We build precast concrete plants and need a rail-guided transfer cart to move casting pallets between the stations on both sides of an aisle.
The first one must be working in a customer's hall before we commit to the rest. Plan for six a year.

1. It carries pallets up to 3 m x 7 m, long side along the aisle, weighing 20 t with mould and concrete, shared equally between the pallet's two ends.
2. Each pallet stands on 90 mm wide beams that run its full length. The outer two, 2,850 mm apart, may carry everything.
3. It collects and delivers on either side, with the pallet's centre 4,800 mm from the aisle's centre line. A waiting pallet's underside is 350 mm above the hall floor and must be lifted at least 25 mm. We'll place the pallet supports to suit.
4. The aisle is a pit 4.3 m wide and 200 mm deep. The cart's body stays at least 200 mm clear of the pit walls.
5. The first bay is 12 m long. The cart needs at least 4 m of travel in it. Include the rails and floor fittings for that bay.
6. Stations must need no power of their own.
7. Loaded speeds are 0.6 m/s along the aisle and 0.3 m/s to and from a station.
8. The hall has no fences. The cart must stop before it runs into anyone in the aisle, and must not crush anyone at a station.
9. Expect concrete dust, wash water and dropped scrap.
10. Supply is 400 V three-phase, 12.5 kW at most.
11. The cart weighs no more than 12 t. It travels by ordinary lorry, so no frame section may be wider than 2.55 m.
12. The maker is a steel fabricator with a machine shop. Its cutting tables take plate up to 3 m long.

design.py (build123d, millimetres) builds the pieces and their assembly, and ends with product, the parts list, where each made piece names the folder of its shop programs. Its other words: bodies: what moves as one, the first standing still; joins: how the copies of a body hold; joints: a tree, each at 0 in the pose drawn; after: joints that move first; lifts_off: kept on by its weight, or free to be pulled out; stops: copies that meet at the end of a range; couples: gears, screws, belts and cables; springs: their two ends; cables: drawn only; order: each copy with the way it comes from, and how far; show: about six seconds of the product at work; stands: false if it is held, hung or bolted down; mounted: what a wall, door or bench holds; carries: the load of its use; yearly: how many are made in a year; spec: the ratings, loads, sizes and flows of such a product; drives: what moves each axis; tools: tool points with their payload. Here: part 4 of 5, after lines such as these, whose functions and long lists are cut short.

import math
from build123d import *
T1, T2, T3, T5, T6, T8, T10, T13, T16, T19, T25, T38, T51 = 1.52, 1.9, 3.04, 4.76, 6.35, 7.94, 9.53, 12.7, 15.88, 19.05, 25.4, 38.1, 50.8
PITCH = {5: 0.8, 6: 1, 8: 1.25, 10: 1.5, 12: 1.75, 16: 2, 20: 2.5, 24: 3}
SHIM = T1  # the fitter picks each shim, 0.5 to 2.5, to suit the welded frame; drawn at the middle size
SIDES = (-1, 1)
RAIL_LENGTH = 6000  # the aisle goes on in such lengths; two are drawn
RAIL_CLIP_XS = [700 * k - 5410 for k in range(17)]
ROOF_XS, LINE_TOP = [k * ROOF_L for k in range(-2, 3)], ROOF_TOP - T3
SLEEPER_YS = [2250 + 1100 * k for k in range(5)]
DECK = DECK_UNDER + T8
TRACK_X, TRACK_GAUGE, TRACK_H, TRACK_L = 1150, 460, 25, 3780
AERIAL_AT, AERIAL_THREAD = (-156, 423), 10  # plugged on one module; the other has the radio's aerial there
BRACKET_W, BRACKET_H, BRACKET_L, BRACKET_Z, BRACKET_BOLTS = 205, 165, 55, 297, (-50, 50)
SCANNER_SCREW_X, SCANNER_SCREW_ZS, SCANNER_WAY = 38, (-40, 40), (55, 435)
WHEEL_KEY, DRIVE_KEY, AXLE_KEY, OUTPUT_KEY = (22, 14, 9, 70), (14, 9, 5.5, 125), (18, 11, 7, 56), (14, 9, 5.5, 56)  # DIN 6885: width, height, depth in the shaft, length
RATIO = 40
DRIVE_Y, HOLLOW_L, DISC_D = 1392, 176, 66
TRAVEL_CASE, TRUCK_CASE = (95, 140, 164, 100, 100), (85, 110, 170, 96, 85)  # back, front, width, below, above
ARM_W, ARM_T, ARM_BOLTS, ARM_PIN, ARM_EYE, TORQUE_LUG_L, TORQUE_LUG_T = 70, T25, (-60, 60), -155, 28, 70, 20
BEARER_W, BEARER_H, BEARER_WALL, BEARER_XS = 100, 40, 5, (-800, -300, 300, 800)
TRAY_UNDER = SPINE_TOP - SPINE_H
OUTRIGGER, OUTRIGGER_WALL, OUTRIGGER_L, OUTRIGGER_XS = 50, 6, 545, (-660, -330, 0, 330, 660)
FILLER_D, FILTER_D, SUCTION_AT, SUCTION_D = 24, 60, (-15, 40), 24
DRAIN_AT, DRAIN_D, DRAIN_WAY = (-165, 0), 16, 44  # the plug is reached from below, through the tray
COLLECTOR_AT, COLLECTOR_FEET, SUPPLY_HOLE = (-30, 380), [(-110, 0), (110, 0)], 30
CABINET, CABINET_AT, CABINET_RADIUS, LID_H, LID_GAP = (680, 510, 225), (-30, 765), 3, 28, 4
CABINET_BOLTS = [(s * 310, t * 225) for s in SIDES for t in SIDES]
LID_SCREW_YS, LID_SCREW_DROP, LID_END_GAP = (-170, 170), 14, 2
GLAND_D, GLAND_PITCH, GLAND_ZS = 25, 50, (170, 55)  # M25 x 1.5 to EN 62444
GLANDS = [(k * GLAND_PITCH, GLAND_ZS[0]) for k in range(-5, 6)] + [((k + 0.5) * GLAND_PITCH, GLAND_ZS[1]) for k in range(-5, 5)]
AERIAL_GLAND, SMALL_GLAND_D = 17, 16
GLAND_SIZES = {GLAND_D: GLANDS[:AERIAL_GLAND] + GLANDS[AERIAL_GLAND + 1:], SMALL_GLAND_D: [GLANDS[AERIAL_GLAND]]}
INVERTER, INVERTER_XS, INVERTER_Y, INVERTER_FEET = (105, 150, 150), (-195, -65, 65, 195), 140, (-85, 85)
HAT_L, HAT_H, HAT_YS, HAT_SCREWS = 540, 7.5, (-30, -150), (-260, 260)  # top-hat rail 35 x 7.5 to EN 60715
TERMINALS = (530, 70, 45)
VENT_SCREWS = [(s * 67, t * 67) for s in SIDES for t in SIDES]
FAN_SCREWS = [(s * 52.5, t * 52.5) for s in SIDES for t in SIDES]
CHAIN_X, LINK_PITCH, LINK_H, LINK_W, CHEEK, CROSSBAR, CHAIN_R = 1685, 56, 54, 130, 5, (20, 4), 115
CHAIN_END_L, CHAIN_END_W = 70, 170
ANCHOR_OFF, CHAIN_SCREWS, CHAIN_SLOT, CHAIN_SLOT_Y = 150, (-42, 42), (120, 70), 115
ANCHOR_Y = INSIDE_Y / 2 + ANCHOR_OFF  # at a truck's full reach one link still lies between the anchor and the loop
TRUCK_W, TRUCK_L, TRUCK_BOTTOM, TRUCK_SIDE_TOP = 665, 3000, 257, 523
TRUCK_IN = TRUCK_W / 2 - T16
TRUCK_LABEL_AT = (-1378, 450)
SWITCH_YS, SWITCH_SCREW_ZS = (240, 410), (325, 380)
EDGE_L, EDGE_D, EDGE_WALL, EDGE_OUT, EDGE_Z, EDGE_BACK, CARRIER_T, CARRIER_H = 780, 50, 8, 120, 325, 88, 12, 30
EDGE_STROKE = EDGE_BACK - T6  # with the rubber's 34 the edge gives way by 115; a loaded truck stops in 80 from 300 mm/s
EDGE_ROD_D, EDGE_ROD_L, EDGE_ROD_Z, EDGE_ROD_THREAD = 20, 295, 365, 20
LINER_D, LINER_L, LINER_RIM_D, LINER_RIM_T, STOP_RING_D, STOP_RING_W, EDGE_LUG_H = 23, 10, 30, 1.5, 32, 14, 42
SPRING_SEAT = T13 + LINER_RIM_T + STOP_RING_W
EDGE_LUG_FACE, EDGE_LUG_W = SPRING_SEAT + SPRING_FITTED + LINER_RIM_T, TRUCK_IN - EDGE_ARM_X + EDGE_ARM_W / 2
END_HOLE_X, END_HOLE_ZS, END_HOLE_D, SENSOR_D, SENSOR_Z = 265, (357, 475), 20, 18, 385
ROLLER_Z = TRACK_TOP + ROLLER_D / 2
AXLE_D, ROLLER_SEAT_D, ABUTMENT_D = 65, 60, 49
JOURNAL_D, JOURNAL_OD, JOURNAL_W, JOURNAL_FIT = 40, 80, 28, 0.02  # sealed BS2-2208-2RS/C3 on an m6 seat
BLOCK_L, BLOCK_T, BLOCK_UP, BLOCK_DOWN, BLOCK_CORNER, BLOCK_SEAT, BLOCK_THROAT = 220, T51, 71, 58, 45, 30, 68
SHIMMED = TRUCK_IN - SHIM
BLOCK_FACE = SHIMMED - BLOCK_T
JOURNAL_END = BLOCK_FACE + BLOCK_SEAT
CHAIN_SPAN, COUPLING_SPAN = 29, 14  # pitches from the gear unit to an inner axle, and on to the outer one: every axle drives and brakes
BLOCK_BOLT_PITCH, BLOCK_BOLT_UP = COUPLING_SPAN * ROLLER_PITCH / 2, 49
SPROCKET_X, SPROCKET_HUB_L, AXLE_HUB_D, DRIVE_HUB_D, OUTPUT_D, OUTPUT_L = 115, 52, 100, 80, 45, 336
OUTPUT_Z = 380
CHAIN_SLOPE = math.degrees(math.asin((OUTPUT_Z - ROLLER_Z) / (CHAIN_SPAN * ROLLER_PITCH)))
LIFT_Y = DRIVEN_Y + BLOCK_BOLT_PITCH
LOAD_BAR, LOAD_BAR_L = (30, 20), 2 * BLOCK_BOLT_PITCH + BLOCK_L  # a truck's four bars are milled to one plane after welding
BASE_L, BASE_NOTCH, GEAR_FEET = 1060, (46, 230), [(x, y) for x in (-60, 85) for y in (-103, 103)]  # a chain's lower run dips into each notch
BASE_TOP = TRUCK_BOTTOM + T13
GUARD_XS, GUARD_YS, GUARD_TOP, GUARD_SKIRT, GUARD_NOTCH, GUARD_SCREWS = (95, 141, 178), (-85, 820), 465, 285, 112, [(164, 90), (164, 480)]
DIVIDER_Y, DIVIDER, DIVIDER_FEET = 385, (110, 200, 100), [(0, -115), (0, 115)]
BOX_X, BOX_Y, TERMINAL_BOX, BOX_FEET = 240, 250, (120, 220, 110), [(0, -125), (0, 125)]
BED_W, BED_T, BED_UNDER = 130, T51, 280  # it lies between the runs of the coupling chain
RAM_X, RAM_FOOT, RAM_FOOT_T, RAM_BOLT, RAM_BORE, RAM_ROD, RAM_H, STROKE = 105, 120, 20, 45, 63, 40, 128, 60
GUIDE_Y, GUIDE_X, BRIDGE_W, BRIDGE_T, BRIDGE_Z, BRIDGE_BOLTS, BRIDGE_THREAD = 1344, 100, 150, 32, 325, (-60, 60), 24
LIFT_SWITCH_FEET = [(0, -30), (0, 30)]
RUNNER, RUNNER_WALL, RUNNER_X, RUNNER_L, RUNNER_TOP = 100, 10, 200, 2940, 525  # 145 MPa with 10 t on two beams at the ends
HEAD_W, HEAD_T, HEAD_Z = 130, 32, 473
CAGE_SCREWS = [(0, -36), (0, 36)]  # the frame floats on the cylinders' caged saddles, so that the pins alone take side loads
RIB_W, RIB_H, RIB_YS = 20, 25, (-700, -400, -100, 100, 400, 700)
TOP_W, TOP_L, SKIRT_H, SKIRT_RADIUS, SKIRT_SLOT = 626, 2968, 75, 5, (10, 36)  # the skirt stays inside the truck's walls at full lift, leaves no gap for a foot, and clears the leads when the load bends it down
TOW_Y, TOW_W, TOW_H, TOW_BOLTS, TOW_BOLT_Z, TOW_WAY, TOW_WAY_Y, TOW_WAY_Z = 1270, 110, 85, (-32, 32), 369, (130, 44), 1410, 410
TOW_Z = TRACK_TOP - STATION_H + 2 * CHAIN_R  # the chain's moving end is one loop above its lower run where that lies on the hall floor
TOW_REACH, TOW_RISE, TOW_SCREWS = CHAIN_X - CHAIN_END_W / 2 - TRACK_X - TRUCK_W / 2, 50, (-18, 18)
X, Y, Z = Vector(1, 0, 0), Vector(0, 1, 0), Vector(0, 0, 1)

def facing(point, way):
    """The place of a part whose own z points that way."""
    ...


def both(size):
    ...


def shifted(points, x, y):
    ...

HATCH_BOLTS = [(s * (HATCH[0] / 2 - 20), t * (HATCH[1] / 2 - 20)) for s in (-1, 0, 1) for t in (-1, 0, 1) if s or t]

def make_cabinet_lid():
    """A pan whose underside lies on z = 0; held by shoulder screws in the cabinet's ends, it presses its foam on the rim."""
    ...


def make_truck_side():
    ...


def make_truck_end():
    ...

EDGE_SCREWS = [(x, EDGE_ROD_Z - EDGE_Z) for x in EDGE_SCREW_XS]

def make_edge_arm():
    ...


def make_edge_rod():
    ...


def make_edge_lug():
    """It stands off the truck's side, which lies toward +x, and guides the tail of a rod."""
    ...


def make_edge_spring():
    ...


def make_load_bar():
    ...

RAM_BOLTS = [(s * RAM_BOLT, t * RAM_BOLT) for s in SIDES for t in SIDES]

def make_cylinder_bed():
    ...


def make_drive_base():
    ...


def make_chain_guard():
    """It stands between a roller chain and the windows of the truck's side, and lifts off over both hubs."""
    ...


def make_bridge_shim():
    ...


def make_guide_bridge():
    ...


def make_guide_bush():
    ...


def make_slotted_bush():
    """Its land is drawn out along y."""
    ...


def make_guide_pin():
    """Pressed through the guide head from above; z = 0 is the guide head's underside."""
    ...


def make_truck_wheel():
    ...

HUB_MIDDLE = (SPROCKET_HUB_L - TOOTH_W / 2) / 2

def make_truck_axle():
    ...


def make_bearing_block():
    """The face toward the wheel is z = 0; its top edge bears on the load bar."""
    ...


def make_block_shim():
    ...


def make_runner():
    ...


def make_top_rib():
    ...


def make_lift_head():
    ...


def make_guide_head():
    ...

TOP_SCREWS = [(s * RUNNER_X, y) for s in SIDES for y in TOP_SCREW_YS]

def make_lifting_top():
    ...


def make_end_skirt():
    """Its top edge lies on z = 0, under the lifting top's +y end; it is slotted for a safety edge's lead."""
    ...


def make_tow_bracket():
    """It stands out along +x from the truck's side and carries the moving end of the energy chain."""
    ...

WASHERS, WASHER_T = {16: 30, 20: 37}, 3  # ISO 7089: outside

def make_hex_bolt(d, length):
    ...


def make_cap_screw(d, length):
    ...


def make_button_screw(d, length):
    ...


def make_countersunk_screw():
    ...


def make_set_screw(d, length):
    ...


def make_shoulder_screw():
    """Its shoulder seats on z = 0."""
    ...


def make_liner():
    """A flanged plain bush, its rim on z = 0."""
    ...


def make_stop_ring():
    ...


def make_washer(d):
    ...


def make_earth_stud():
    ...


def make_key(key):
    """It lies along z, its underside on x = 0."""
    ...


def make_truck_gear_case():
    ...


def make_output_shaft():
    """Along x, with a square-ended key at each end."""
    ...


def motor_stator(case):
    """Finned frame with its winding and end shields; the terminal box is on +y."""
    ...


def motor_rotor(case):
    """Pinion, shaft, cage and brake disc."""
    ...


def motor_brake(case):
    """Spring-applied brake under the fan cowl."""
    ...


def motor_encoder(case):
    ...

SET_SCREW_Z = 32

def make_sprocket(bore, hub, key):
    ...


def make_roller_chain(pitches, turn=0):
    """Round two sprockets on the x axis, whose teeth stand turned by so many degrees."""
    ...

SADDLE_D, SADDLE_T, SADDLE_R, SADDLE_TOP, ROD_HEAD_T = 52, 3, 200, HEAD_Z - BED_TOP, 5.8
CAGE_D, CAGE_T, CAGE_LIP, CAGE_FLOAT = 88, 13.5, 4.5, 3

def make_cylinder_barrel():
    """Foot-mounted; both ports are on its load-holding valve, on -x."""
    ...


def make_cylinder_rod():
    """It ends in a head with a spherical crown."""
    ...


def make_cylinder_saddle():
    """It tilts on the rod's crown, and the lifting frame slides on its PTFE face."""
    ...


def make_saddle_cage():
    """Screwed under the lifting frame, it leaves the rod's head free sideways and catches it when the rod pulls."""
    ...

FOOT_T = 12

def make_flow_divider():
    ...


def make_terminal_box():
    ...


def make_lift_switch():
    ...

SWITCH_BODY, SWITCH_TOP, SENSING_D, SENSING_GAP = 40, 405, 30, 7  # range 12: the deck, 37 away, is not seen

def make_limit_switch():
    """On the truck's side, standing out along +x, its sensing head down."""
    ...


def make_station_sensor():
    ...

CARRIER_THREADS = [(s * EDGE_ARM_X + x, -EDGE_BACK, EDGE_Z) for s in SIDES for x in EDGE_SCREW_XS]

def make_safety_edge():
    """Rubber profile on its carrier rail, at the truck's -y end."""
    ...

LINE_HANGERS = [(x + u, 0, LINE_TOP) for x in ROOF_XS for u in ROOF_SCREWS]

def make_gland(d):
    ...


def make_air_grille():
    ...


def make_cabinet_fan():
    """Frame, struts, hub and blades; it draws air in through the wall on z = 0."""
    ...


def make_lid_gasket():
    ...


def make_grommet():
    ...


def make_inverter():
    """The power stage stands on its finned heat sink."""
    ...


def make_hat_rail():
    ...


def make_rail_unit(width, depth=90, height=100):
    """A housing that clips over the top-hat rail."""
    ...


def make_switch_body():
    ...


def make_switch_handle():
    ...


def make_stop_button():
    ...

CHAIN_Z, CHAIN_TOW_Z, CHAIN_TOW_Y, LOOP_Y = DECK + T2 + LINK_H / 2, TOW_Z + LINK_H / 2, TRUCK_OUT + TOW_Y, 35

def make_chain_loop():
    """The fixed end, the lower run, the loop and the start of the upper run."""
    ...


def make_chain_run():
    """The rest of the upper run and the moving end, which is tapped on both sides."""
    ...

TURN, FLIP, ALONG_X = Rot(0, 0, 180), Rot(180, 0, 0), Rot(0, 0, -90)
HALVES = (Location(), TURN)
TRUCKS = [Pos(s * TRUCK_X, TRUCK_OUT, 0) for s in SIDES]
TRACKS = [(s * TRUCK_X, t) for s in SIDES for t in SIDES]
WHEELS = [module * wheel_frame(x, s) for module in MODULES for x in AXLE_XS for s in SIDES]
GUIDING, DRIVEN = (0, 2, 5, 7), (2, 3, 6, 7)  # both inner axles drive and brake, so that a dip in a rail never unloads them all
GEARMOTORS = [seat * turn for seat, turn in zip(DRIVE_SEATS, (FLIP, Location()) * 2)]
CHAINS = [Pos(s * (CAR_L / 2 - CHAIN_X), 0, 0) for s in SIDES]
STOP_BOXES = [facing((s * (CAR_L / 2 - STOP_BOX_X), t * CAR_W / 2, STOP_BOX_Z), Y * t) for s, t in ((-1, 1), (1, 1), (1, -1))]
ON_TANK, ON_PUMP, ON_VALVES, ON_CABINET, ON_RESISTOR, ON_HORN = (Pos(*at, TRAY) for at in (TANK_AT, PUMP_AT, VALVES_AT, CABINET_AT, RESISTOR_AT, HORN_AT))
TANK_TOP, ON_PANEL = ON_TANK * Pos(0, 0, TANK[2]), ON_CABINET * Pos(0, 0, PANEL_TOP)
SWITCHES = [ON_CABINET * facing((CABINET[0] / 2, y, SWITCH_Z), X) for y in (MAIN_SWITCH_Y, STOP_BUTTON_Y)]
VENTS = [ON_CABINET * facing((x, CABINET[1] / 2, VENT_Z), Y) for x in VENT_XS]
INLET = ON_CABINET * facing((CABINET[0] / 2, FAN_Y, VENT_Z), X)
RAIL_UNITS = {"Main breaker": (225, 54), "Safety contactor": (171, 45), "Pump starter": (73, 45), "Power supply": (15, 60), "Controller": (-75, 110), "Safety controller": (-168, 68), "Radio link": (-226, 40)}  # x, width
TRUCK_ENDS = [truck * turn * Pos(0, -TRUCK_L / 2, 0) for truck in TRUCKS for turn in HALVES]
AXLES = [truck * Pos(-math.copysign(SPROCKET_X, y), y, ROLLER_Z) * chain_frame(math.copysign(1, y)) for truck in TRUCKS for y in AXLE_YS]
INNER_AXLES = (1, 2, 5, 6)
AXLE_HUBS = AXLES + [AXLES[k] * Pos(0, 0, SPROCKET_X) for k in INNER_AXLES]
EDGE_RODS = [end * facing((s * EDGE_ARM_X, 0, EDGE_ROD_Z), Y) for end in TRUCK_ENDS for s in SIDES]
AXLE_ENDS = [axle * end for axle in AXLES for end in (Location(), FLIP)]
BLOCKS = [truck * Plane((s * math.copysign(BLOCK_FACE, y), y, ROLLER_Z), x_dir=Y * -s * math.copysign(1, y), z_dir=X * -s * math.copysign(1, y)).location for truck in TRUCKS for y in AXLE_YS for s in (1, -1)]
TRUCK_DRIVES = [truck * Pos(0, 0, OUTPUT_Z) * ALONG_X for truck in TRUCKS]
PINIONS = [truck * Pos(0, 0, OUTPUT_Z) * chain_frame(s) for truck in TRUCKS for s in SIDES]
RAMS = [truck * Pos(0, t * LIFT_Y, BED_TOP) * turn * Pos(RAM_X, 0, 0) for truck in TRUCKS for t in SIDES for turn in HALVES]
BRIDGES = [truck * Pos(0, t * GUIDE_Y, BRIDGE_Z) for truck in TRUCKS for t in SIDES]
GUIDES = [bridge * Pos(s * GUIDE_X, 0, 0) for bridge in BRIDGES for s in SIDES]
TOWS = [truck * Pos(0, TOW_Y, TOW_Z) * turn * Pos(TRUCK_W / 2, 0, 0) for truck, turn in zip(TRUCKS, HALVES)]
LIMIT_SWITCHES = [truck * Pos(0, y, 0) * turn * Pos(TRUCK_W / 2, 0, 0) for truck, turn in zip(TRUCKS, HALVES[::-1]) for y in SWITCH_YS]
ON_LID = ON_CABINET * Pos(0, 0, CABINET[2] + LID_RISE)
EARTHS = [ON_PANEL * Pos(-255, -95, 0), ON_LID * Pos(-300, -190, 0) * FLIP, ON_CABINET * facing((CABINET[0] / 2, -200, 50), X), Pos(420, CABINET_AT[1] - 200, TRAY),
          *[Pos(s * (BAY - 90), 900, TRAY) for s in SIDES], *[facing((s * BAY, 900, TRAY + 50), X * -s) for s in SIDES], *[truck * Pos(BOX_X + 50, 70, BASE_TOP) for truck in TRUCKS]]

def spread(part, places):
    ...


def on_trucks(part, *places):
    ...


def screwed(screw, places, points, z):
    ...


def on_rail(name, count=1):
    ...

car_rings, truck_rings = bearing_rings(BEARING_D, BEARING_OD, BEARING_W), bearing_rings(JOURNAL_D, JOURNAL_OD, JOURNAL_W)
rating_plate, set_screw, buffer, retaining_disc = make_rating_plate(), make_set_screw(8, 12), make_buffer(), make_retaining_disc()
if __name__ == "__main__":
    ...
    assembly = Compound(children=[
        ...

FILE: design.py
        *screwed(make_button_screw(8, 10), [ON_CABINET], CABINET_BOLTS, T2),  # Cabinet screw
        *spread(make_gland(GLAND_D), [ON_CABINET * facing((x, -CABINET[1] / 2, z), -Y) for x, z in GLAND_SIZES[GLAND_D]]),  # Gland
        *spread(make_gland(SMALL_GLAND_D), [ON_CABINET * facing((x, -CABINET[1] / 2, z), -Y) for x, z in GLAND_SIZES[SMALL_GLAND_D]]),  # Aerial gland
        INLET * Pos(0, 0, -T5) * make_cabinet_fan(),  # Cabinet fan-1
        *screwed(make_button_screw(5, 16), [INLET], FAN_SCREWS, 0),  # Fan screw
        *spread(make_air_grille(), [*VENTS, INLET]),  # Air grille
        *spread(make_button_screw(5, 16), [at * Pos(*p, -t) * FLIP for at, t in zip([*VENTS, INLET], (T2, T2, T2, T5)) for p in VENT_SCREWS]),  # Vent screw
        *spread(make_inverter(), [ON_PANEL * Pos(x, INVERTER_Y, 0) for x in INVERTER_XS[:2]]),  # Travel inverter
        *spread(make_inverter(), [ON_PANEL * Pos(x, INVERTER_Y, 0) for x in INVERTER_XS[2:]]),  # Truck inverter
        *screwed(make_cap_screw(5, 12), [ON_PANEL], [(x, INVERTER_Y + y) for x in INVERTER_XS for y in INVERTER_FEET], 6),  # Inverter screw
        *spread(make_hat_rail(), [ON_PANEL * Pos(0, y, 0) for y in HAT_YS]),  # Hat rail
        *screwed(make_button_screw(5, 8), [ON_PANEL], [(x, y) for y in HAT_YS for x in HAT_SCREWS], 1),  # Hat rail screw
        *on_rail("Main breaker"),  # Main breaker
        *on_rail("Safety contactor", 2),  # Safety contactor
        *on_rail("Pump starter"),  # Pump starter
        *on_rail("Power supply"),  # Power supply
        *on_rail("Controller"),  # Controller
        *on_rail("Safety controller"),  # Safety controller
        *on_rail("Radio link"),  # Radio link
        ON_PANEL * Pos(0, HAT_YS[1], 0) * make_rail_unit(*TERMINALS),  # Terminal strip-1
        *spread(make_switch_body(), [at * Pos(0, 0, -T5) for at in SWITCHES[:1]]),  # Main switch
        *spread(make_switch_body(), [at * Pos(0, 0, -T5) for at in SWITCHES[1:]]),  # Stop contacts
        SWITCHES[0] * make_switch_handle(),  # Switch handle-1
        SWITCHES[1] * make_stop_button(),  # Stop button-1
        ON_LID * make_cabinet_lid(),  # Cabinet lid-1
        ON_LID * make_lid_gasket(),  # Lid gasket-1
        *spread(make_earth_stud(), EARTHS),  # Earth stud
        *spread(make_shoulder_screw(), [ON_CABINET * facing((s * CABINET[0] / 2, y, CABINET[2] - LID_SCREW_DROP), X * s) for s in SIDES for y in LID_SCREW_YS]),  # Lid screw

        *on_trucks(make_drive_base(), Pos(0, 0, TRUCK_BOTTOM)),  # Drive base
        *on_trucks(make_truck_side(), *[Pos(s * (TRUCK_IN + T16 / 2), 0, 0) for s in SIDES]),  # Truck side
        *on_trucks(make_cylinder_bed(), *[Pos(0, s * LIFT_Y, BED_UNDER) for s in SIDES]),  # Cylinder bed
        *spread(make_truck_end(), TRUCK_ENDS),  # Truck end
        *on_trucks(make_load_bar(), *[Pos(s * (TRUCK_IN - LOAD_BAR[0] / 2), t * LIFT_Y, ROLLER_Z + BLOCK_UP) for s in SIDES for t in SIDES]),  # Load bar
        *spread(make_edge_lug(), [at * Pos(0, 0, EDGE_LUG_FACE) * HALVES[1 - k % 2] for k, at in enumerate(EDGE_RODS)]),  # Edge lug
        *spread(make_truck_axle(), AXLES),  # Truck axle
        *spread(make_key(AXLE_KEY), [at * Pos(AXLE_D / 2 - AXLE_KEY[2], 0, HUB_MIDDLE) for at in AXLE_HUBS]),  # Axle key
        *spread(make_sprocket(AXLE_D, AXLE_HUB_D, AXLE_KEY), AXLE_HUBS),  # Axle sprocket
        *spread(set_screw, [at * facing((0, AXLE_D / 2 + 12, SET_SCREW_Z), Y) for at in AXLE_HUBS]),  # Axle set screw
        *spread(make_truck_wheel(), [at * Pos(0, 0, TRACK_GAUGE / 2) for at in AXLE_ENDS]),  # Truck wheel
        *spread(truck_rings[0], [at * Pos(0, 0, JOURNAL_END - JOURNAL_W) for at in AXLE_ENDS]),  # Axle bearing inner
        *spread(truck_rings[1], [at * Pos(0, 0, JOURNAL_END - JOURNAL_W) for at in AXLE_ENDS]),  # Axle bearing outer
        *spread(make_bearing_block(), BLOCKS),  # Bearing block
        *spread(make_block_shim(), [at * Pos(0, BLOCK_BOLT_UP, -BLOCK_T - SHIM) for at in BLOCKS]),  # Block shim
        *screwed(make_washer(16), [at * FLIP for at in BLOCKS], [(x, -BLOCK_BOLT_UP) for x in both(BLOCK_BOLT_PITCH)], TRUCK_W / 2 - BLOCK_FACE),  # Block washer
        *screwed(make_hex_bolt(16, 45), [at * FLIP for at in BLOCKS], [(x, -BLOCK_BOLT_UP) for x in both(BLOCK_BOLT_PITCH)], TRUCK_W / 2 - BLOCK_FACE + WASHER_T),  # Block bolt
        *spread(make_truck_gear_case(), TRUCK_DRIVES),  # Truck gear case
        *on_trucks(make_output_shaft(), Pos(0, 0, OUTPUT_Z)),  # Output shaft
        *spread(motor_stator(TRUCK_CASE), TRUCK_DRIVES),  # Truck stator
        *spread(motor_rotor(TRUCK_CASE), TRUCK_DRIVES),  # Truck rotor
        *spread(motor_brake(TRUCK_CASE), TRUCK_DRIVES),  # Truck brake
        *spread(motor_encoder(TRUCK_CASE), TRUCK_DRIVES),  # Truck encoder
        *screwed(make_cap_screw(10, 25), TRUCK_DRIVES, GEAR_FEET, BASE_TOP + 15 - OUTPUT_Z),  # Gear foot screw
        *spread(make_sprocket(OUTPUT_D, DRIVE_HUB_D, OUTPUT_KEY), PINIONS),  # Drive sprocket
        *spread(set_screw, [at * facing((0, OUTPUT_D / 2 + 12, SET_SCREW_Z), Y) for at in PINIONS]),  # Drive set screw
        *spread(make_roller_chain(CHAIN_SPAN), PINIONS),  # Roller chain
        *spread(make_roller_chain(COUPLING_SPAN, -CHAIN_SLOPE), [AXLES[k] * Rot(0, 0, CHAIN_SLOPE) for k in INNER_AXLES]),  # Coupling chain
        *on_trucks(make_chain_guard(), *HALVES),  # Chain guard

        *screwed(make_cap_screw(6, 12), [truck * turn for truck in TRUCKS for turn in HALVES], GUARD_SCREWS, BASE_TOP + T2),  # Guard screw
        *spread(make_cylinder_barrel(), RAMS),  # Cylinder barrel
        *spread(make_cylinder_rod(), RAMS),  # Cylinder rod
        *spread(make_cylinder_saddle(), RAMS),  # Cylinder saddle
        *spread(make_saddle_cage(), RAMS),  # Saddle cage
        *screwed(make_cap_screw(8, 45), RAMS, CAGE_SCREWS, SADDLE_TOP + HEAD_T),  # Cage screw
        *screwed(make_cap_screw(10, 45), RAMS, RAM_BOLTS, RAM_FOOT_T),  # Cylinder screw
        *spread(make_guide_bridge(), BRIDGES),  # Guide bridge
        *spread(make_bridge_shim(), [at * Plane((s * SHIMMED, 0, 0), x_dir=Y * s, z_dir=X * s).location for at in BRIDGES for s in SIDES]),  # Bridge shim
        *spread(make_hex_bolt(12, 35), [at * facing((s * TRUCK_W / 2, y, 0), X * s) for at in BRIDGES for s in SIDES for y in BRIDGE_BOLTS]),  # Bridge bolt
        *screwed(make_guide_bush(), BRIDGES[1::2], [(s * GUIDE_X, 0) for s in SIDES], BRIDGE_T / 2),  # Guide bush
        *screwed(make_slotted_bush(), BRIDGES[::2], [(s * GUIDE_X, 0) for s in SIDES], BRIDGE_T / 2),  # Slotted bush
        *spread(make_lift_switch(), [at * Pos(0, 0, BRIDGE_T / 2) for at in BRIDGES[1::2]]),  # Lift switch
        *screwed(make_cap_screw(6, 25), BRIDGES[1::2], LIFT_SWITCH_FEET, BRIDGE_T / 2 + FOOT_T),  # Lift switch screw
        *on_trucks(make_flow_divider(), Pos(0, DIVIDER_Y, BASE_TOP)),  # Flow divider
        *on_trucks(make_terminal_box(), Pos(BOX_X, BOX_Y, BASE_TOP)),  # Terminal box
        *screwed(make_cap_screw(8, 20), TRUCKS, shifted(DIVIDER_FEET, 0, DIVIDER_Y) + shifted(BOX_FEET, BOX_X, BOX_Y), BASE_TOP + FOOT_T),  # Base screw
        *spread(make_limit_switch(), LIMIT_SWITCHES),  # Limit switch
        *spread(make_cap_screw(5, 50), [at * facing((SWITCH_BODY, 0, z), X) for at in LIMIT_SWITCHES for z in SWITCH_SCREW_ZS]),  # Limit switch screw
        *spread(make_station_sensor(), [end * facing((0, 0, SENSOR_Z), -Y) for end in TRUCK_ENDS]),  # Station sensor
        *spread(make_grommet(), [end * facing((-END_HOLE_X, 0, END_HOLE_ZS[1]), -Y) for end in TRUCK_ENDS]),  # Grommet
        *spread(make_safety_edge(), TRUCK_ENDS),  # Safety edge
        *spread(make_edge_arm(), [at * Pos(0, 0, -EDGE_BACK) for at in EDGE_RODS]),  # Edge arm
        *screwed(make_countersunk_screw(), EDGE_RODS, EDGE_SCREWS, -EDGE_STROKE),  # Edge screw
        *spread(make_hex_bolt(8, 20), [at * Pos(0, 0, -EDGE_BACK) * FLIP for at in EDGE_RODS]),  # Edge bolt
        *spread(make_edge_rod(), [at * Pos(0, 0, -EDGE_STROKE) for at in EDGE_RODS]),  # Edge rod
        *spread(make_liner(), [at * seat for at in EDGE_RODS for seat in (Pos(0, 0, T13), Pos(0, 0, EDGE_LUG_FACE) * FLIP)]),  # Rod liner
        *spread(make_stop_ring(), [at * Pos(0, 0, SPRING_SEAT - STOP_RING_W) for at in EDGE_RODS]),  # Stop ring
        *spread(make_set_screw(6, 8), [at * facing((0, -EDGE_ROD_D / 2 - 8, SPRING_SEAT - STOP_RING_W / 2), -Y) for at in EDGE_RODS]),  # Ring set screw
        *spread(make_edge_spring(), [at * Pos(0, 0, SPRING_SEAT) for at in EDGE_RODS]),  # Edge spring
        *spread(make_tow_bracket(), TOWS),  # Tow bracket
        *spread(make_hex_bolt(10, 20), [at * facing((T6, y, TOW_BOLT_Z - TOW_Z), X) for at in TOWS for y in TOW_BOLTS]),  # Tow bolt
        *spread(rating_plate, [truck * turn * Plane((-TRUCK_W / 2, *TRUCK_LABEL_AT), x_dir=-Y, z_dir=-X).location for truck, turn in zip(TRUCKS, HALVES)]),  # Rating plate
        *on_trucks(make_runner(), *[Pos(s * RUNNER_X, 0, RUNNER_TOP - RUNNER) for s in SIDES]),  # Runner
        *on_trucks(make_lift_head(), *[Pos(0, s * LIFT_Y, HEAD_Z) * ALONG_X for s in SIDES]),  # Lift head
        *on_trucks(make_guide_head(), *[Pos(0, s * GUIDE_Y, HEAD_Z) * ALONG_X for s in SIDES]),  # Guide head
        *on_trucks(make_top_rib(), *[Pos(0, y, RUNNER_TOP - RIB_H) * ALONG_X for y in RIB_YS]),  # Top rib
        *spread(make_guide_pin(), [at * Pos(0, 0, HEAD_Z - BRIDGE_Z) for at in GUIDES]),  # Guide pin
        *on_trucks(make_lifting_top(), Pos(0, 0, RUNNER_TOP)),  # Lifting top
        *on_trucks(make_end_skirt(), *[turn * Pos(0, TOP_L / 2, RUNNER_TOP) for turn in HALVES]),  # End skirt
        *screwed(make_countersunk_screw(), TRUCKS, TOP_SCREWS, RUNNER_TOP + T5),  # Top screw

        *spread(make_chain_loop(), CHAINS),  # Chain loop
        *spread(make_chain_run(), CHAINS),  # Chain run
        *screwed(make_button_screw(6, 12), CHAINS, [(x, ANCHOR_Y) for x in CHAIN_SCREWS], DECK + T2 + CROSSBAR[1]),  # Anchor screw
        *spread(make_hex_bolt(8, 25), [at * facing((TOW_REACH - T6, y, LINK_H / 2), -X) for at in TOWS for y in TOW_SCREWS]),  # Tow screw
    ])

# ---- The product

S235, S355, C45, CRMO, SHEET, GALVANISED, ALUMINIUM = "mild steel S235", "structural steel S355", "steel C45", "alloy steel 42CrMo4", "steel DC01", "galvanised steel DX51D", "aluminium 5052-H32"
YELLOW, SIGNAL, GREY, BLUE, DARK, BLACK = "#d9981a paint", "#e3c81e plastic", "#d3d6d8 paint", "#3c5a78 paint", "blackened steel", "black plastic"


def made(material, finish, *names):
    return {name: {"folder": name.lower().replace(" ", "_"), "material": material, "finish": finish} for name in names}


def standard(size, *names):
    return {name: {"bought": size} for name in names}


def unit(title, material, finish, grams, *threads):
    return {"bought": title, "material": material, "finish": finish, "grams": grams, **({"threads": list(threads)} if threads else {})}


def thread(d, start, way, length, male=False, pitch=None):
    return {"male": male, "d": d, "pitch": pitch or PITCH[d], "from": list(start), "to": list(Vector(start) + way * length)}


TRAVEL_UNIT = "hollow-shaft helical-bevel gearbox 40:1 with brake motor 1.5 kW 400 V 1450 rpm, brake 10 Nm and encoder"
TRUCK_UNIT = "helical-bevel gearbox 40:1 with brake motor 1.5 kW 400 V 1450 rpm, brake 20 Nm and encoder"
RAM_UNIT = "double-acting hydraulic cylinder 63/40 x 60, 160 bar, with caged tilting saddle and load-holding valve, G 3/8"
SCANNER_UNIT = "safety laser scanner 24 V 20 W, 190 degrees, field 4 m, with mounting cradle"
CHAIN_UNIT = "energy chain 54 x 130, pitch 56, R115, 5.5 m, with pivoting end links and strain-relief combs"
STOP_UNIT = "emergency stop station 24 V, two channels, with reset button and spring-return key switch for jogging"

PIECES = {
    **made(S355, "#3d3a38 paint", "Rail foot", "Rail head", "Station rail", "Station nose", "Track bar", "Track nose"),
    **made(S235, "#8d8f90 paint", "Sleeper", "End stop", "Stop face", "Limit cam", "Truck stop", "Beam cap", "Position cam", "Station cam"),
    **made(S355, "#8d8f90 paint", "Stop beam"),
    **made(S235, "#565b63 paint", "Duct cover"),
    **made(S235, "#9aa0a6 paint", "Slotted strip"),
    **made(S355, YELLOW, "Front plate left", "Front plate right", "Rear plate", "Side plate", "Belly plate", "Beam web", "Track girder", "Outer flange", "Inner flange", "Outer diaphragm", "Inner diaphragm",
           "Outer wheel web", "Inner wheel web", "Thrust block", "Torque lug", "Gusset", "Torque arm", "Bearer", "Spine", "Joint plate", "Drive base", "Truck side", "Cylinder bed", "Truck end", "Load bar",
           "Edge lug", "Guide bridge", "Bearing block", "Runner", "Lift head", "Guide head", "Top rib"),
    **made(S235, YELLOW, "Outer deck", "Inner deck", "Middle deck", "Deck end", "Cam lug", "Cam strip", "Buffer stub", "Stub cap", "Scanner hood", "Hoop pad", "Guard hoop", "Sweeper", "Skid strap", "Skid",
           "Skid ledge", "Ledge strap", "Cover rest", "Pump tray", "Cabinet tray", "Outrigger", "Tank floor", "Tank shell", "Tank end", "Tank hatch", "Edge arm", "Tow bracket"),
    **made(S235, "zinc steel", "Scanner bracket", "Trough clip", "Retaining disc", "Arm sleeve", "Lifting top", "End skirt"),
    **made(SHEET, "zinc steel", "Housing shim", "Block shim", "Bridge shim"),
    **made(SHEET, YELLOW, "Chain guard"),
    **made(GALVANISED, "zinc steel", "Trough", "Line roof"),
    **made(SHEET, GREY, "Cabinet tub", "Cabinet end", "Switch end", "Mounting panel", "Cabinet lid", "Gland plate"),
    **made(ALUMINIUM, "aluminium", "Tread cover"),
    **made(ALUMINIUM, "white paint", "Name plate", "Rating plate"),
    **made(CRMO, "steel", "Flanged wheel", "Plain wheel", "Drive shaft", "Idler shaft", "Truck axle"),
    **made(C45, "steel", "Truck wheel", "Guide pin"),
    **made("ductile iron", YELLOW, "Bearing housing"),
    **made("phosphor bronze", "bronze", "Guide bush", "Slotted bush"),
    **made("stainless steel 303", "stainless steel", "Edge rod"),
    **made("spring steel", "zinc steel", "Edge spring"),
    **made("rubber NBR", "black rubber", "Hatch gasket"),
    **made(S235, "#565b63 paint", "Alignment cam"),
    **standard("ISO4017 M20x50", "Joint bolt"), **standard("ISO7089 M20", "Joint washer"), **standard("ISO7089 M16", "Block washer", "Housing washer"), **standard("ISO2338 16x50", "Joint dowel"),
    **standard("ISO4017 M16x90", "Lug bolt"), **standard("ISO4017 M16x50", "Housing bolt"), **standard("ISO4017 M16x45", "Block bolt"), **standard("ISO4017 M16x40", "Retaining bolt"),
    **standard("ISO4017 M12x45", "Arm bolt"), **standard("ISO4017 M12x35", "Bridge bolt"), **standard("ISO4017 M10x20", "Tow bolt"),
    **standard("ISO4017 M10x30", "Glass bolt"),
    **standard("ISO4017 M8x35", "Sensor bolt"), **standard("ISO4017 M8x30", "Collector bolt"), **standard("ISO4017 M8x25", "Sweeper bolt", "Bracket bolt", "Strap bolt", "Tow screw"),
    **standard("ISO4017 M8x20", "Edge bolt"), **standard("ISO4017 M8x16", "Tank bolt"), **standard("ISO4017 M6x16", "Clip bolt"),
    **standard("ISO4762 M10x45", "Cylinder screw"), **standard("ISO4762 M10x25", "Gear foot screw"), **standard("ISO4762 M8x55", "Filter screw"), **standard("ISO4762 M8x45", "Cage screw"),
    **standard("ISO4762 M8x20", "Base screw", "Tray screw"),
    **standard("ISO4762 M6x25", "Lift switch screw"), **standard("ISO4762 M6x16", "Stop box screw"), **standard("ISO4762 M6x12", "Guard screw"),
    **standard("ISO4762 M5x50", "Limit switch screw"), **standard("ISO4762 M5x12", "Inverter screw"),
    **standard("ISO7380 M8x16", "Scanner screw", "Hatch screw"), **standard("ISO7380 M8x10", "Cabinet screw"), **standard("ISO7380 M6x12", "Anchor screw", "Cover screw", "Line screw"),
    **standard("ISO7380 M6x8", "Clip screw"), **standard("ISO7380 M5x16", "Fan screw", "Vent screw"), **standard("ISO7380 M5x8", "Hat rail screw"), **standard("ISO7380 M10x12", "Blanking screw"),
    **standard("ISO10642 M6x16", "Top screw", "Edge screw"), **standard("ISO4026 M8x12", "Axle set screw", "Drive set screw"), **standard("ISO4026 M6x8", "Ring set screw"),
    "Lid screw": unit("shoulder screw M5, shoulder 6 x 4", "steel", "zinc steel", 5, thread(5, (0, 0, 0), -Z, 9.5, True)),
    "Rail clip": unit("rail clip with anchor bolt M16", "steel", "#3d3a38 paint", 1100),
    "Arm cushion": unit("rubber ring 56 x 22.5 x 20 for a torque arm, 70 Shore A", "rubber NR", "black rubber", 48),
    "Rod liner": unit("flanged plain bush ISO 3547, 20 x 23 x 11.5, steel-backed, PTFE-lined, dry-running", "steel", "steel", 12),
    "Stop ring": unit("set collar DIN 705 A 20", "steel", "zinc steel", 52, thread(6, (0, -STOP_RING_D / 2, STOP_RING_W / 2), Y, (STOP_RING_D - EDGE_ROD_D) / 2)),
    "Earth stud": unit("weld-on earthing stud M6 on a collar of 22, with ring lug and lock nut", "steel", "zinc steel", 24),
    "Lid gasket": unit("self-adhesive sealing strip 12 x 6, EPDM foam", "EPDM foam", "black rubber", 30),
    "Wheel key": unit("parallel key DIN 6885 A 22 x 14 x 70", "steel", "steel", 158),
    "Drive key": unit("parallel key DIN 6885 A 14 x 9 x 125", "steel", "steel", 121),
    "Axle key": unit("parallel key DIN 6885 A 18 x 11 x 56", "steel", "steel", 81),
    "Wheel bearing inner": unit("sealed spherical roller bearing BS2-2214-2RS/C3, 70 x 125 x 38", "steel", "steel", 600),
    "Wheel bearing outer": unit("sealed spherical roller bearing BS2-2214-2RS/C3, 70 x 125 x 38", "steel", "steel", 1200),
    "Axle bearing inner": unit("sealed spherical roller bearing BS2-2208-2RS/C3, 40 x 80 x 28", "steel", "steel", 180),
    "Axle bearing outer": unit("sealed spherical roller bearing BS2-2208-2RS/C3, 40 x 80 x 28", "steel", "steel", 390),
    "Shaft seal": unit("radial shaft seal 80 x 125 x 12, NBR", "rubber NBR", "black rubber", 110),
    "Travel gear case": unit(TRAVEL_UNIT, "cast iron", BLUE, 22000, *[thread(12, (x, 0, s * TRAVEL_CASE[3]), Z * -s, 24) for s in SIDES for x in ARM_BOLTS]),
    "Hollow shaft": unit(TRAVEL_UNIT, "steel", "steel", 8000),
    "Travel stator": unit(TRAVEL_UNIT, "aluminium", BLUE, 12000),
    "Travel rotor": unit(TRAVEL_UNIT, "steel", "steel", 6000),
    "Travel brake": unit(TRAVEL_UNIT, "steel", BLUE, 4000),
    "Travel encoder": unit(TRAVEL_UNIT, "aluminium", BLACK, 400),
    "Truck gear case": unit(TRUCK_UNIT, "cast iron", BLUE, 16000),
    "Output shaft": unit(TRUCK_UNIT, "steel", "steel", 8000),
    "Truck stator": unit(TRUCK_UNIT, "aluminium", BLUE, 12000),
    "Truck rotor": unit(TRUCK_UNIT, "steel", "steel", 6000),
    "Truck brake": unit(TRUCK_UNIT, "steel", BLUE, 4000),
    "Truck encoder": unit(TRUCK_UNIT, "aluminium", BLACK, 400),
    "Axle sprocket": unit("sprocket 16B-1, 16 teeth, bore 65 with keyway", "steel", DARK, 2700, thread(8, (0, AXLE_HUB_D / 2, SET_SCREW_Z), -Y, (AXLE_HUB_D - AXLE_D) / 2)),
    "Drive sprocket": unit("sprocket 16B-1, 16 teeth, bore 45 with keyway", "steel", DARK, 2550, thread(8, (0, DRIVE_HUB_D / 2, SET_SCREW_Z), -Y, (DRIVE_HUB_D - OUTPUT_D) / 2)),
    "Roller chain": unit("roller chain ISO 606 16B-1, 74 links with a connecting link", "steel", DARK, 5100),
    "Coupling chain": unit("roller chain ISO 606 16B-1, 44 links with a connecting link", "steel", DARK, 3000),
    "Cylinder barrel": unit(RAM_UNIT, "steel", "black paint", 5500),
    "Cylinder rod": unit(RAM_UNIT, "steel", "chrome", 1500),
    "Cylinder saddle": unit(RAM_UNIT, "steel", DARK, 60),
    "Saddle cage": unit(RAM_UNIT, "steel", DARK, 390, *[thread(8, (*p, SADDLE_TOP), -Z, CAGE_T) for p in CAGE_SCREWS]),
    "Flow divider": unit("gear flow divider, four sections, with end-of-stroke valves and a manifold for the rod sides, 160 bar, G 3/8", "aluminium", "aluminium", 7000),
    "Terminal box": unit("terminal box IP65 with plugs, 400 V 16 A and 24 V inputs", "aluminium", GREY, 1800),
    "Lift switch": unit("optical distance switch 24 V, 10 to 100, with two switch points", "PBT-GF30", BLACK, 200),
    "Limit switch": unit("inductive safety switch 24 V, 40 x 40, flush, range 12, two channels", "PBT-GF30", SIGNAL, 260),
    "Travel switch": unit("inductive safety switch 24 V, flange mounted, range 12, two channels", "PBT-GF30", SIGNAL, 280),
    "Station sensor": unit("retro-reflective laser sensor M18 x 1, 24 V, 10 m", "brass", "chrome", 90, thread(SENSOR_D, (0, 0, 0), -Z, 45, True, 1)),
    "Station target": unit("self-adhesive reflector strip 50 x 100", "acrylic", "white plastic", 12),
    # The safety edge's threads are in its aluminium carrier rail
    "Safety edge": unit("safety edge 24 V, 780 long, trips at 50 N, on a carrier rail", "rubber EPDM", "#45474a rubber", 1700, *[thread(6, p, -Y, CARRIER_T) for p in CARRIER_THREADS]),
    **dict.fromkeys(("Buffer", "Stop buffer"), unit("rubber crane buffer 80 x 90 with M12 stud", "rubber NR", "#45474a rubber", 520, thread(12, (0, 0, 0), -Z, 20, True))),
    "Scanner mount": unit(SCANNER_UNIT, "aluminium", BLACK, 1300, *[thread(8, (-SCANNER_SCREW_X, s * (BRACKET_W / 2 - T5), BRACKET_Z + z), Y * -s, 16) for s in SIDES for z in SCANNER_SCREW_ZS]),
    "Scanner housing": unit(SCANNER_UNIT, "aluminium", SIGNAL, 2800),
    "Scanner window": unit(SCANNER_UNIT, "PC", BLACK, 300),
    "Distance sensor": unit("laser distance sensor 24 V, 150 m", "aluminium", BLUE, 800),
    "Reflector": unit("reflector on a floor stand", "aluminium", "aluminium", 1200),
    "Conductor line": unit("finger-safe conductor line, four poles, 400 V 60 A, 12 m, with hangers", "PVC", BLACK, 30000, *[thread(6, p, -Z, 11) for p in LINE_HANGERS]),
    "Collector": unit("sprung, floating current collector, four poles, 400 V 40 A", "PA6", BLACK, 1600, *[thread(8, (*p, TRAY_UNDER), -Z, 24) for p in COLLECTOR_FEET]),
    "Stop box": unit(STOP_UNIT, "PC", SIGNAL, 380),
    "Stop mushroom": unit(STOP_UNIT, "PC", "red plastic", 30),
    "Reset button": unit(STOP_UNIT, "PC", "blue plastic", 15),
    "Jog switch": unit(STOP_UNIT, "PC", BLACK, 25),
    "Aerial": unit("stud-mounted radio aerial 2.4 and 5 GHz, IP67", "ASA", BLACK, 120, thread(AERIAL_THREAD, (0, 0, 0), -Z, 20, True)),
    "Sounder": unit("sounder with flashing beacon 24 V 5 W", "PC", "orange plastic", 500),
    "Brake resistors": unit("bank of four brake resistors 100 ohm 600 W", "aluminium", "aluminium", 14000),
    "Pump unit": unit("gear pump 15 l/min 160 bar with bell housing and motor 3 kW 400 V", "aluminium", YELLOW, 33500),
    "Valve block": unit("valve block with two 4/3 solenoid valves 24 V 30 W, two flow regulators 7.5 l/min, relief valve 120 bar and pressure switch", "aluminium", "aluminium", 13000),
    "Filler": unit("filler breather M24 x 1.5", "steel", "chrome", 250, thread(FILLER_D, (0, 0, 0), -Z, 14, True, 1.5)),
    "Return filter": unit("tank-top return filter 30 l/min", "aluminium", YELLOW, 1700),
    "Sight glass": unit("oil level gauge, 100 between bolts", "PA6", BLACK, 110),
    "Suction union": unit("hose union M24 x 1.5 with suction strainer", "steel", "zinc steel", 220, thread(SUCTION_D, (0, 0, 0), -Z, 14, True, 1.5)),
    "Drain plug": unit("drain plug DIN 908 M16 x 1.5 with its seal", "steel", "zinc steel", 24, thread(DRAIN_D, (0, 0, 0), -Z, 8, True, 1.5)),
    "Gland": unit("cable gland M25 x 1.5", "PA6", BLACK, 20, thread(GLAND_D, (0, 0, 0), -Z, 12, True, 1.5)),
    "Aerial gland": unit("cable gland M16 x 1.5", "PA6", BLACK, 9, thread(SMALL_GLAND_D, (0, 0, 0), -Z, 12, True, 1.5)),
    "Cabinet fan": unit("axial fan 24 V 20 W, 119 x 38, 300 m3/h", "PBT-GF30", BLACK, 390, *[thread(5, (*p, 0), -Z, 16) for p in FAN_SCREWS]),
    "Air grille": unit("air grille with dust mat, for a cut-out of 124", "ABS V0", "grey plastic", 150, *[thread(5, (*p, 0), Z, 16) for p in VENT_SCREWS]),
    "Grommet": unit("cable grommet for a hole of 20", "rubber EPDM", "black rubber", 8),
    "Travel inverter": unit("frequency inverter 400 V 4 kW with heat sink, fan, brake output and safe torque off", "aluminium", "#3a3d42 paint", 2200),
    "Truck inverter": unit("frequency inverter 400 V 2.2 kW with heat sink, fan, brake output and safe torque off", "aluminium", "#3a3d42 paint", 2000),
    "Hat rail": unit("top-hat rail 35 x 7.5 x 540", "steel", "zinc steel", 180),
    "Main breaker": unit("circuit breaker, three poles, 400 V 32 A", "PA6", "white plastic", 380),
    "Safety contactor": unit("safety contactor 400 V 32 A, coil 24 V", "PA6", "grey plastic", 420),
    "Pump starter": unit("motor starter 400 V 3 kW with overload trip", "PA6", "grey plastic", 450),
    "Power supply": unit("power supply 400 V to 24 V 10 A", "PA6", "#3c5a78 plastic", 900),
    "Controller": unit("programmable controller 24 V with fieldbus", "PA6", "#3a3d42 plastic", 520),
    "Safety controller": unit("safety controller 24 V, two channels", "PA6", SIGNAL, 350),
    "Radio link": unit("radio data link 24 V", "PA6", "grey plastic", 250),
    "Terminal strip": unit("row of plug-in terminal blocks 400 V 32 A with earth terminals and fuse holders", "PA6", "grey plastic", 1200),
    "Main switch": unit("main switch, three poles, 400 V 40 A", "PA6", "grey plastic", 220, thread(22, (0, 0, 0), -Z, 18, pitch=1.5)),
    "Switch handle": unit("lockable handle for a main switch", "PA6", "red plastic", 60, thread(22, (0, 0, 0), -Z, 16, True, 1.5)),
    "Stop contacts": unit("contact block 24 V, two channels", "PA6", "grey plastic", 120, thread(22, (0, 0, 0), -Z, 18, pitch=1.5)),
    "Stop button": unit("emergency stop head 40", "PA6", "red plastic", 40, thread(22, (0, 0, 0), -Z, 16, True, 1.5)),
    "Chain loop": unit(CHAIN_UNIT, "PA6-GF30", BLACK, 4800),
    "Chain run": unit(CHAIN_UNIT, "PA6-GF30", BLACK, 4700, *[thread(8, (s * CHAIN_END_W / 2, CHAIN_TOW_Y + y, CHAIN_TOW_Z), X * -s, 22) for s in SIDES for y in TOW_SCREWS]),
}
JOINS, BODIES, HINGES, COUPLES = [], {}, [], []


def lot(name, count=1, k=0):
    """The k-th lot of so many copies of a piece."""
    return [f"{name}-{k * count + i + 1}" for i in range(count)]


def one(name, k=0):
    return f"{name}-{k + 1}"


def put(copies, way=Z, travel=600, **joined):
    """A step of the assembly; weld=, press=, glue= or snap= name what its copies are joined to."""
    copies = [copies] if isinstance(copies, str) else copies
    for how, others in joined.items():
        JOINS.extend([copy, other, how] for copy in copies for other in ([others] if isinstance(others, str) else others))
    return {"put": copies, "from": [round(v, 6) + 0.0 for v in way], "travel": travel}


def group(name, steps, way=Z, travel=600):
    return [{"group": name, "steps": steps}, put("@" + name, way, travel)]


def copies_in(steps):
    return [c for step in steps for c in (copies_in(step["steps"]) if "group" in step else step["put"]) if c[0] != "@"]


def hinge(name, on, copies, place, way=Z):
    BODIES[name] = copies
    HINGES.append({"name": name, "type": "hinge", "on": on, "moves": name, "at": list(place.position), "axis": [round(v) for v in (place * Pos(way)).position - place.position]})


def up_of(place):
    return Plane(place).z_dir


def track_steps():
    steps = [put(lot("Sleeper", 20))]
    for k in range(4):
        foot, xs = one("Rail foot", k), 2 * RAIL_CLIP_XS
        clips = [clip for clip, x in zip(lot("Rail clip", len(xs), k // 2), xs) if (x > 0) == k % 2]
        steps += [put(foot), put(one("Rail head", k), weld=foot), put(clips), put(one("End stop", k), weld=one("Rail head", k)), put(one("Stop face", k), weld=one("End stop", k))]
    steps += [*map(put, lot("Duct cover", 2)), *[put(one("Slotted strip", k), weld=one("Duct cover", k // 2)) for k in range(4)], put("Alignment cam-1", weld="Duct cover-1")]
    for k in range(8):
        steps += [put(one("Station rail", k), weld=lot("Sleeper", len(SLEEPER_YS), k // 2)), put([one("Station nose", k), one("Truck stop", k)], weld=one("Station rail", k))]
    for k, (_, t) in enumerate(TRACKS):
        beam = one("Stop beam", k)
        steps += [put(beam, weld=lot("Truck stop", 2, k)), put(lot("Beam cap", 2, k), weld=beam), put(lot("Stop buffer", 2, k), Y * -t, 60), put(one("Station target", k), Y * -t, 40, glue=beam),
                  put(one("Station cam", k), weld=one("Station rail", 2 * k + k // 2))]
    return [*steps, put([*lot("Limit cam", 2), "Reflector-1"])]


def line_steps():
    """The line is hung in its roof beside the aisle, then run in over the collector's shoes and anchored."""
    return group("line", [put("Conductor line-1"), *[put(roof) for roof in lot("Line roof", len(ROOF_XS))], put(lot("Line screw", len(LINE_HANGERS)))], -X, 2 * RAIL_LENGTH)


def wheel_set_steps(k):
    """Each bearing is pressed into its housing by the outer ring, then onto the shaft by the inner one, through the throat. The set is lifted into the frame."""
    out = up_of(WHEELS[k])
    wheel = one("Flanged wheel", GUIDING.index(k)) if k in GUIDING else one("Plain wheel", [i for i in range(8) if i not in GUIDING].index(k))
    shaft = one("Drive shaft", DRIVEN.index(k)) if k in DRIVEN else one("Idler shaft", [i for i in range(8) if i not in DRIVEN].index(k))
    turning, fixings = [shaft, wheel, one("Wheel key", k), *lot("Wheel bearing inner", 2, k)], []
    steps = [put(shaft), put(one("Wheel key", k), Z, 60), put(wheel, out, 200, press=shaft)]
    for i, way in ((2 * k, out), (2 * k + 1, -out)):
        seal, inner, outer, housing = (one(name, i) for name in ("Shaft seal", "Wheel bearing inner", "Wheel bearing outer", "Bearing housing"))
        steps += group(f"wheel bearing {i + 1}", [put(housing), put([inner, outer], -way, 80), put(seal, -way, 40, press=housing)], way, 350)
        JOINS.extend([[housing, outer, "press"], [inner, shaft, "press"]])
        fixings += [put(one("Housing shim", i), -Z, 220), put(lot("Housing washer", 2, i), way, 20), put(lot("Housing bolt", 2, i), way, 70)]
    hinge(f"wheel {k + 1}", "car", turning, WHEELS[k])
    COUPLES.append({"follows": f"wheel {k + 1}", "drive": "travel", "friction": True, "between": [wheel, one("Rail head", 2 * (k not in GUIDING) + k // 4)]})
    steps = [*group(f"wheel set {k + 1}", steps, -Z, 420), *fixings]
    if k not in DRIVEN:
        return steps
    j = DRIVEN.index(k)
    key, hollow, rotor, disc, bolt = (one(name, j) for name in ("Drive key", "Hollow shaft", "Travel rotor", "Retaining disc", "Retaining bolt"))
    gearmotor = [hollow, rotor, *(one(name, j) for name in ("Travel gear case", "Travel stator", "Travel brake", "Travel encoder"))]
    turning += [key, hollow, disc, bolt]
    hinge(f"travel rotor {j + 1}", "car", [rotor], GEARMOTORS[j], X)
    COUPLES.append({"follows": f"travel rotor {j + 1}", "drive": f"wheel {k + 1}", "ratio": RATIO, "between": [rotor, hollow], "unit": True})
    # Once the housings are bolted, the gearmotor comes up from below with its motor hanging, slides onto the shaft and is swung level.
    swing = {"at": list(GEARMOTORS[j].position), "axis": [0, 1 - 2 * (k // 4), 0], "angle": 90}
    steps += [{"put": gearmotor, "turn": swing, "path": [[0, -round(out.Y) * (HOLLOW_L + 4), 0], [0, 0, -400]]}, put(key, -out, 135), put(disc, -out, 30), put(bolt, -out, 60)]
    upper, lower = lot("Arm cushion", 2, j)
    return steps + [put(copies, -Z, 120) for copies in (upper, one("Torque arm", j), lot("Arm bolt", 2, j), one("Arm sleeve", j), lower, one("Retaining disc", len(DRIVEN) + j), one("Lug bolt", j))]


def module_steps(m):
    """MAG welded from the belly up, painted, then fitted out."""
    ahead, across = X * (2 * m - 1), [Y * s * (1 - 2 * m) for s in SIDES]
    bellies, webs, girders, rears, sides, bars, outer_webs, inner_webs = (lot(name, 2, m) for name in ("Belly plate", "Beam web", "Track girder", "Rear plate", "Side plate", "Track bar", "Outer wheel web", "Inner wheel web"))
    outer, inner, fronts, blocks = one("Outer flange", m), one("Inner flange", m), [one("Front plate right", m), one("Front plate left", m)], lot("Thrust block", 8, m)
    steps = [put(bellies[0]), put(bellies[1], weld=bellies[0]), put(girders, weld=bellies), put(webs, weld=bellies), put(outer, weld=webs[0]), put(inner, weld=webs[1]),
             put(fronts[0], weld=outer), put(fronts[1], weld=[outer, fronts[0]]), put(rears[0], weld=inner), put(rears[1], weld=[inner, rears[0]])]
    for j in (0, 1):
        steps += [put(lot("Outer diaphragm", 2, 2 * m + j), weld=[outer, fronts[j], webs[0]]), put(lot("Inner diaphragm", 2, 2 * m + j), weld=[inner, rears[j], webs[1]]),
                  put(outer_webs[j], weld=[fronts[j], webs[0]]), put(inner_webs[j], weld=[rears[j], webs[1]]),
                  put(blocks[2 * j + 1], weld=outer_webs[j]), put(blocks[2 * j + 5], weld=inner_webs[j]),
                  put(sides[j], across[j], 100, weld=[fronts[j], rears[j], *webs, *girders, bellies[j]]), put([blocks[2 * j], blocks[2 * j + 4]], weld=sides[j]),
                  put(lot("Gusset", 4, m)[j::2], across[j], 100, weld=sides[j])]
    steps += [put(lot("Torque lug", 2, m), -Z, 100, weld=webs[1]), *[put(one("Cover rest", 2 * m + j), weld=rears[j]) for j in (0, 1)]]
    steps += [put(bars[i], weld=girders[i]) for i in (0, 1)]
    steps += [put(one("Track nose", 4 * m + i), weld=[bars[i // 2], one("Gusset", 4 * m + i)]) for i in range(4)]
    for j in (0, 1):
        for name, held_by in (("Outer deck", [fronts[j], bars[0], sides[j]]), ("Inner deck", [rears[j], bars[1], sides[j]]), ("Middle deck", bars)):
            steps.append(put(one(name, 2 * m + j), weld=[*held_by, *[one(name, 2 * m)] * j]))
        steps += [put(one("Deck end", 2 * m + j), weld=[*bars, sides[j]]), put(one("Buffer stub", 2 * m + j), ahead, 100, weld=fronts[j]),
                  put(one("Stub cap", 2 * m + j), ahead, 100, weld=one("Buffer stub", 2 * m + j)), put(one("Hoop pad", 2 * m + j), ahead, 100, weld=fronts[j])]
    steps += [put(lug, weld=one("Inner deck", 2 * m + (i > 0))) for i, lug in enumerate(lot("Cam lug", 3, m))]
    steps += [put(one("Cam strip", m), weld=lot("Cam lug", 3, m)), put(one("Scanner hood", m), ahead, 100, weld=fronts), put(one("Guard hoop", m), ahead, 100, weld=lot("Hoop pad", 2, m)),
              put(one("Position cam", m), weld=one("Outer deck", m + 1)), put(one("Earth stud", 6 + m), -ahead, 40, weld=rears[1 - m]),
              put(lot("Sweeper", 2, m), -Z, 200), put(lot("Sweeper bolt", 4, m), -ahead, 40)]
    for k in range(4 * m, 4 * m + 4):
        steps += wheel_set_steps(k)
    skid = [put(one("Skid strap", m)), put(one("Skid", m), ahead, 60, weld=one("Skid strap", m)), put(one("Skid ledge", m), ahead, 60, weld=one("Skid", m)),
            put(one("Ledge strap", m), weld=one("Skid ledge", m))]
    on_end = [[put(lot("Strap bolt", 4), ahead, 40), put("Blanking screw-1", ahead, 40)],
              [put(lot("Strap bolt", 2, 2), ahead, 40), put("Distance sensor-1", ahead, 100), put(lot("Sensor bolt", 2), ahead, 140), put("Aerial-1", ahead, 60)]][m]
    stations = [step for k in ((0,), (1, 2))[m] for step in (put([one(name, k) for name in ("Stop box", "Stop mushroom", "Reset button", "Jog switch")], up_of(STOP_BOXES[k]), 100),
                                                             put(lot("Stop box screw", 4, k), up_of(STOP_BOXES[k]), 100))]
    return [*steps, put(lot("Buffer", 2, m), ahead, 60), put(one("Scanner bracket", m), ahead, 300), put(lot("Bracket bolt", 2, m), ahead, 300),
            put([one(name, m) for name in ("Scanner mount", "Scanner housing", "Scanner window")], ahead, 300), *[put(lot("Scanner screw", 2, 2 * m + j), across[j], 40) for j in (0, 1)],
            *group(f"skid {m + 1}", skid, ahead, 100), *on_end,
            put(one("Name plate", m), ahead, 40, glue=fronts[1]), put(one("Rating plate", m), ahead, 40, glue=fronts[0]),
            put(lot("Trough clip", 2, m)), put(lot("Clip bolt", 2, m)), put(one("Trough", m)), put(lot("Clip screw", 2, m), -ahead, 30), *stations]


def bay_steps():
    bearers, spines, trays = lot("Bearer", len(BEARER_XS)), lot("Spine", 2), ["Pump tray-1", "Cabinet tray-1"]
    steps = [put(bearers[0]), put(spines, weld=bearers[0]), put(bearers[1:], -Z, 100, weld=spines), put(trays[0], weld=bearers), put(trays[1], weld=[*bearers, trays[0]]),
             put(lot("Earth stud", 3, 1), weld=trays[1])]
    steps += [put(one("Joint plate", k), X * (1 if k > 1 else -1), 100, weld=spines[k in (1, 2)]) for k in range(4)]
    return steps + [put(lot("Outrigger", len(OUTRIGGER_XS), j), Y * (1 - 2 * j), 100, weld=spines[1 - j]) for j in (0, 1)]


def tank_steps():
    return [put("Tank floor-1"), put("Tank shell-1", weld="Tank floor-1"), *[put(one("Tank end", j), X * s, 100, weld=["Tank floor-1", "Tank shell-1"]) for j, s in enumerate(SIDES)],
            put("Hatch gasket-1"), put("Tank hatch-1"), put(lot("Hatch screw", len(HATCH_BOLTS))), put("Filler-1"), put("Return filter-1"), put(lot("Filter screw", 2)),
            put("Sight glass-1", -Y, 60), put(lot("Glass bolt", 2), -Y, 60), put("Suction union-1", Y, 170), put("Drain plug-1", -Z, 30)]


def cabinet_steps():
    tub = "Cabinet tub-1"
    return [put(tub), put("Mounting panel-1", weld=tub), put("Gland plate-1", weld=tub), put("Cabinet end-1", -X, 60, weld=tub), put("Switch end-1", X, 60, weld=tub),
            put("Earth stud-1", weld="Mounting panel-1"), put("Earth stud-3", X, 40, weld="Switch end-1"),
            put([*lot("Gland", len(GLANDS) - 1), "Aerial gland-1"], -Y, 60), put("Cabinet fan-1"), put(lot("Fan screw", 4), X, 30), put(lot("Air grille", 3), Y, 60), put("Air grille-4", X, 60),
            {"put": lot("Vent screw", 12), "path": [[0, -20, 0], [0, 0, 300]]}, {"put": lot("Vent screw", 4, 3), "path": [[-60, 0, 0], [0, 0, 300]]},
            put(lot("Travel inverter", 2) + lot("Truck inverter", 2)), put(lot("Inverter screw", 8)), put(lot("Hat rail", 2)), put(lot("Hat rail screw", 4)),
            put([*map(one, RAIL_UNITS), "Safety contactor-2"], snap="Hat rail-1"), put("Terminal strip-1", snap="Hat rail-2")]
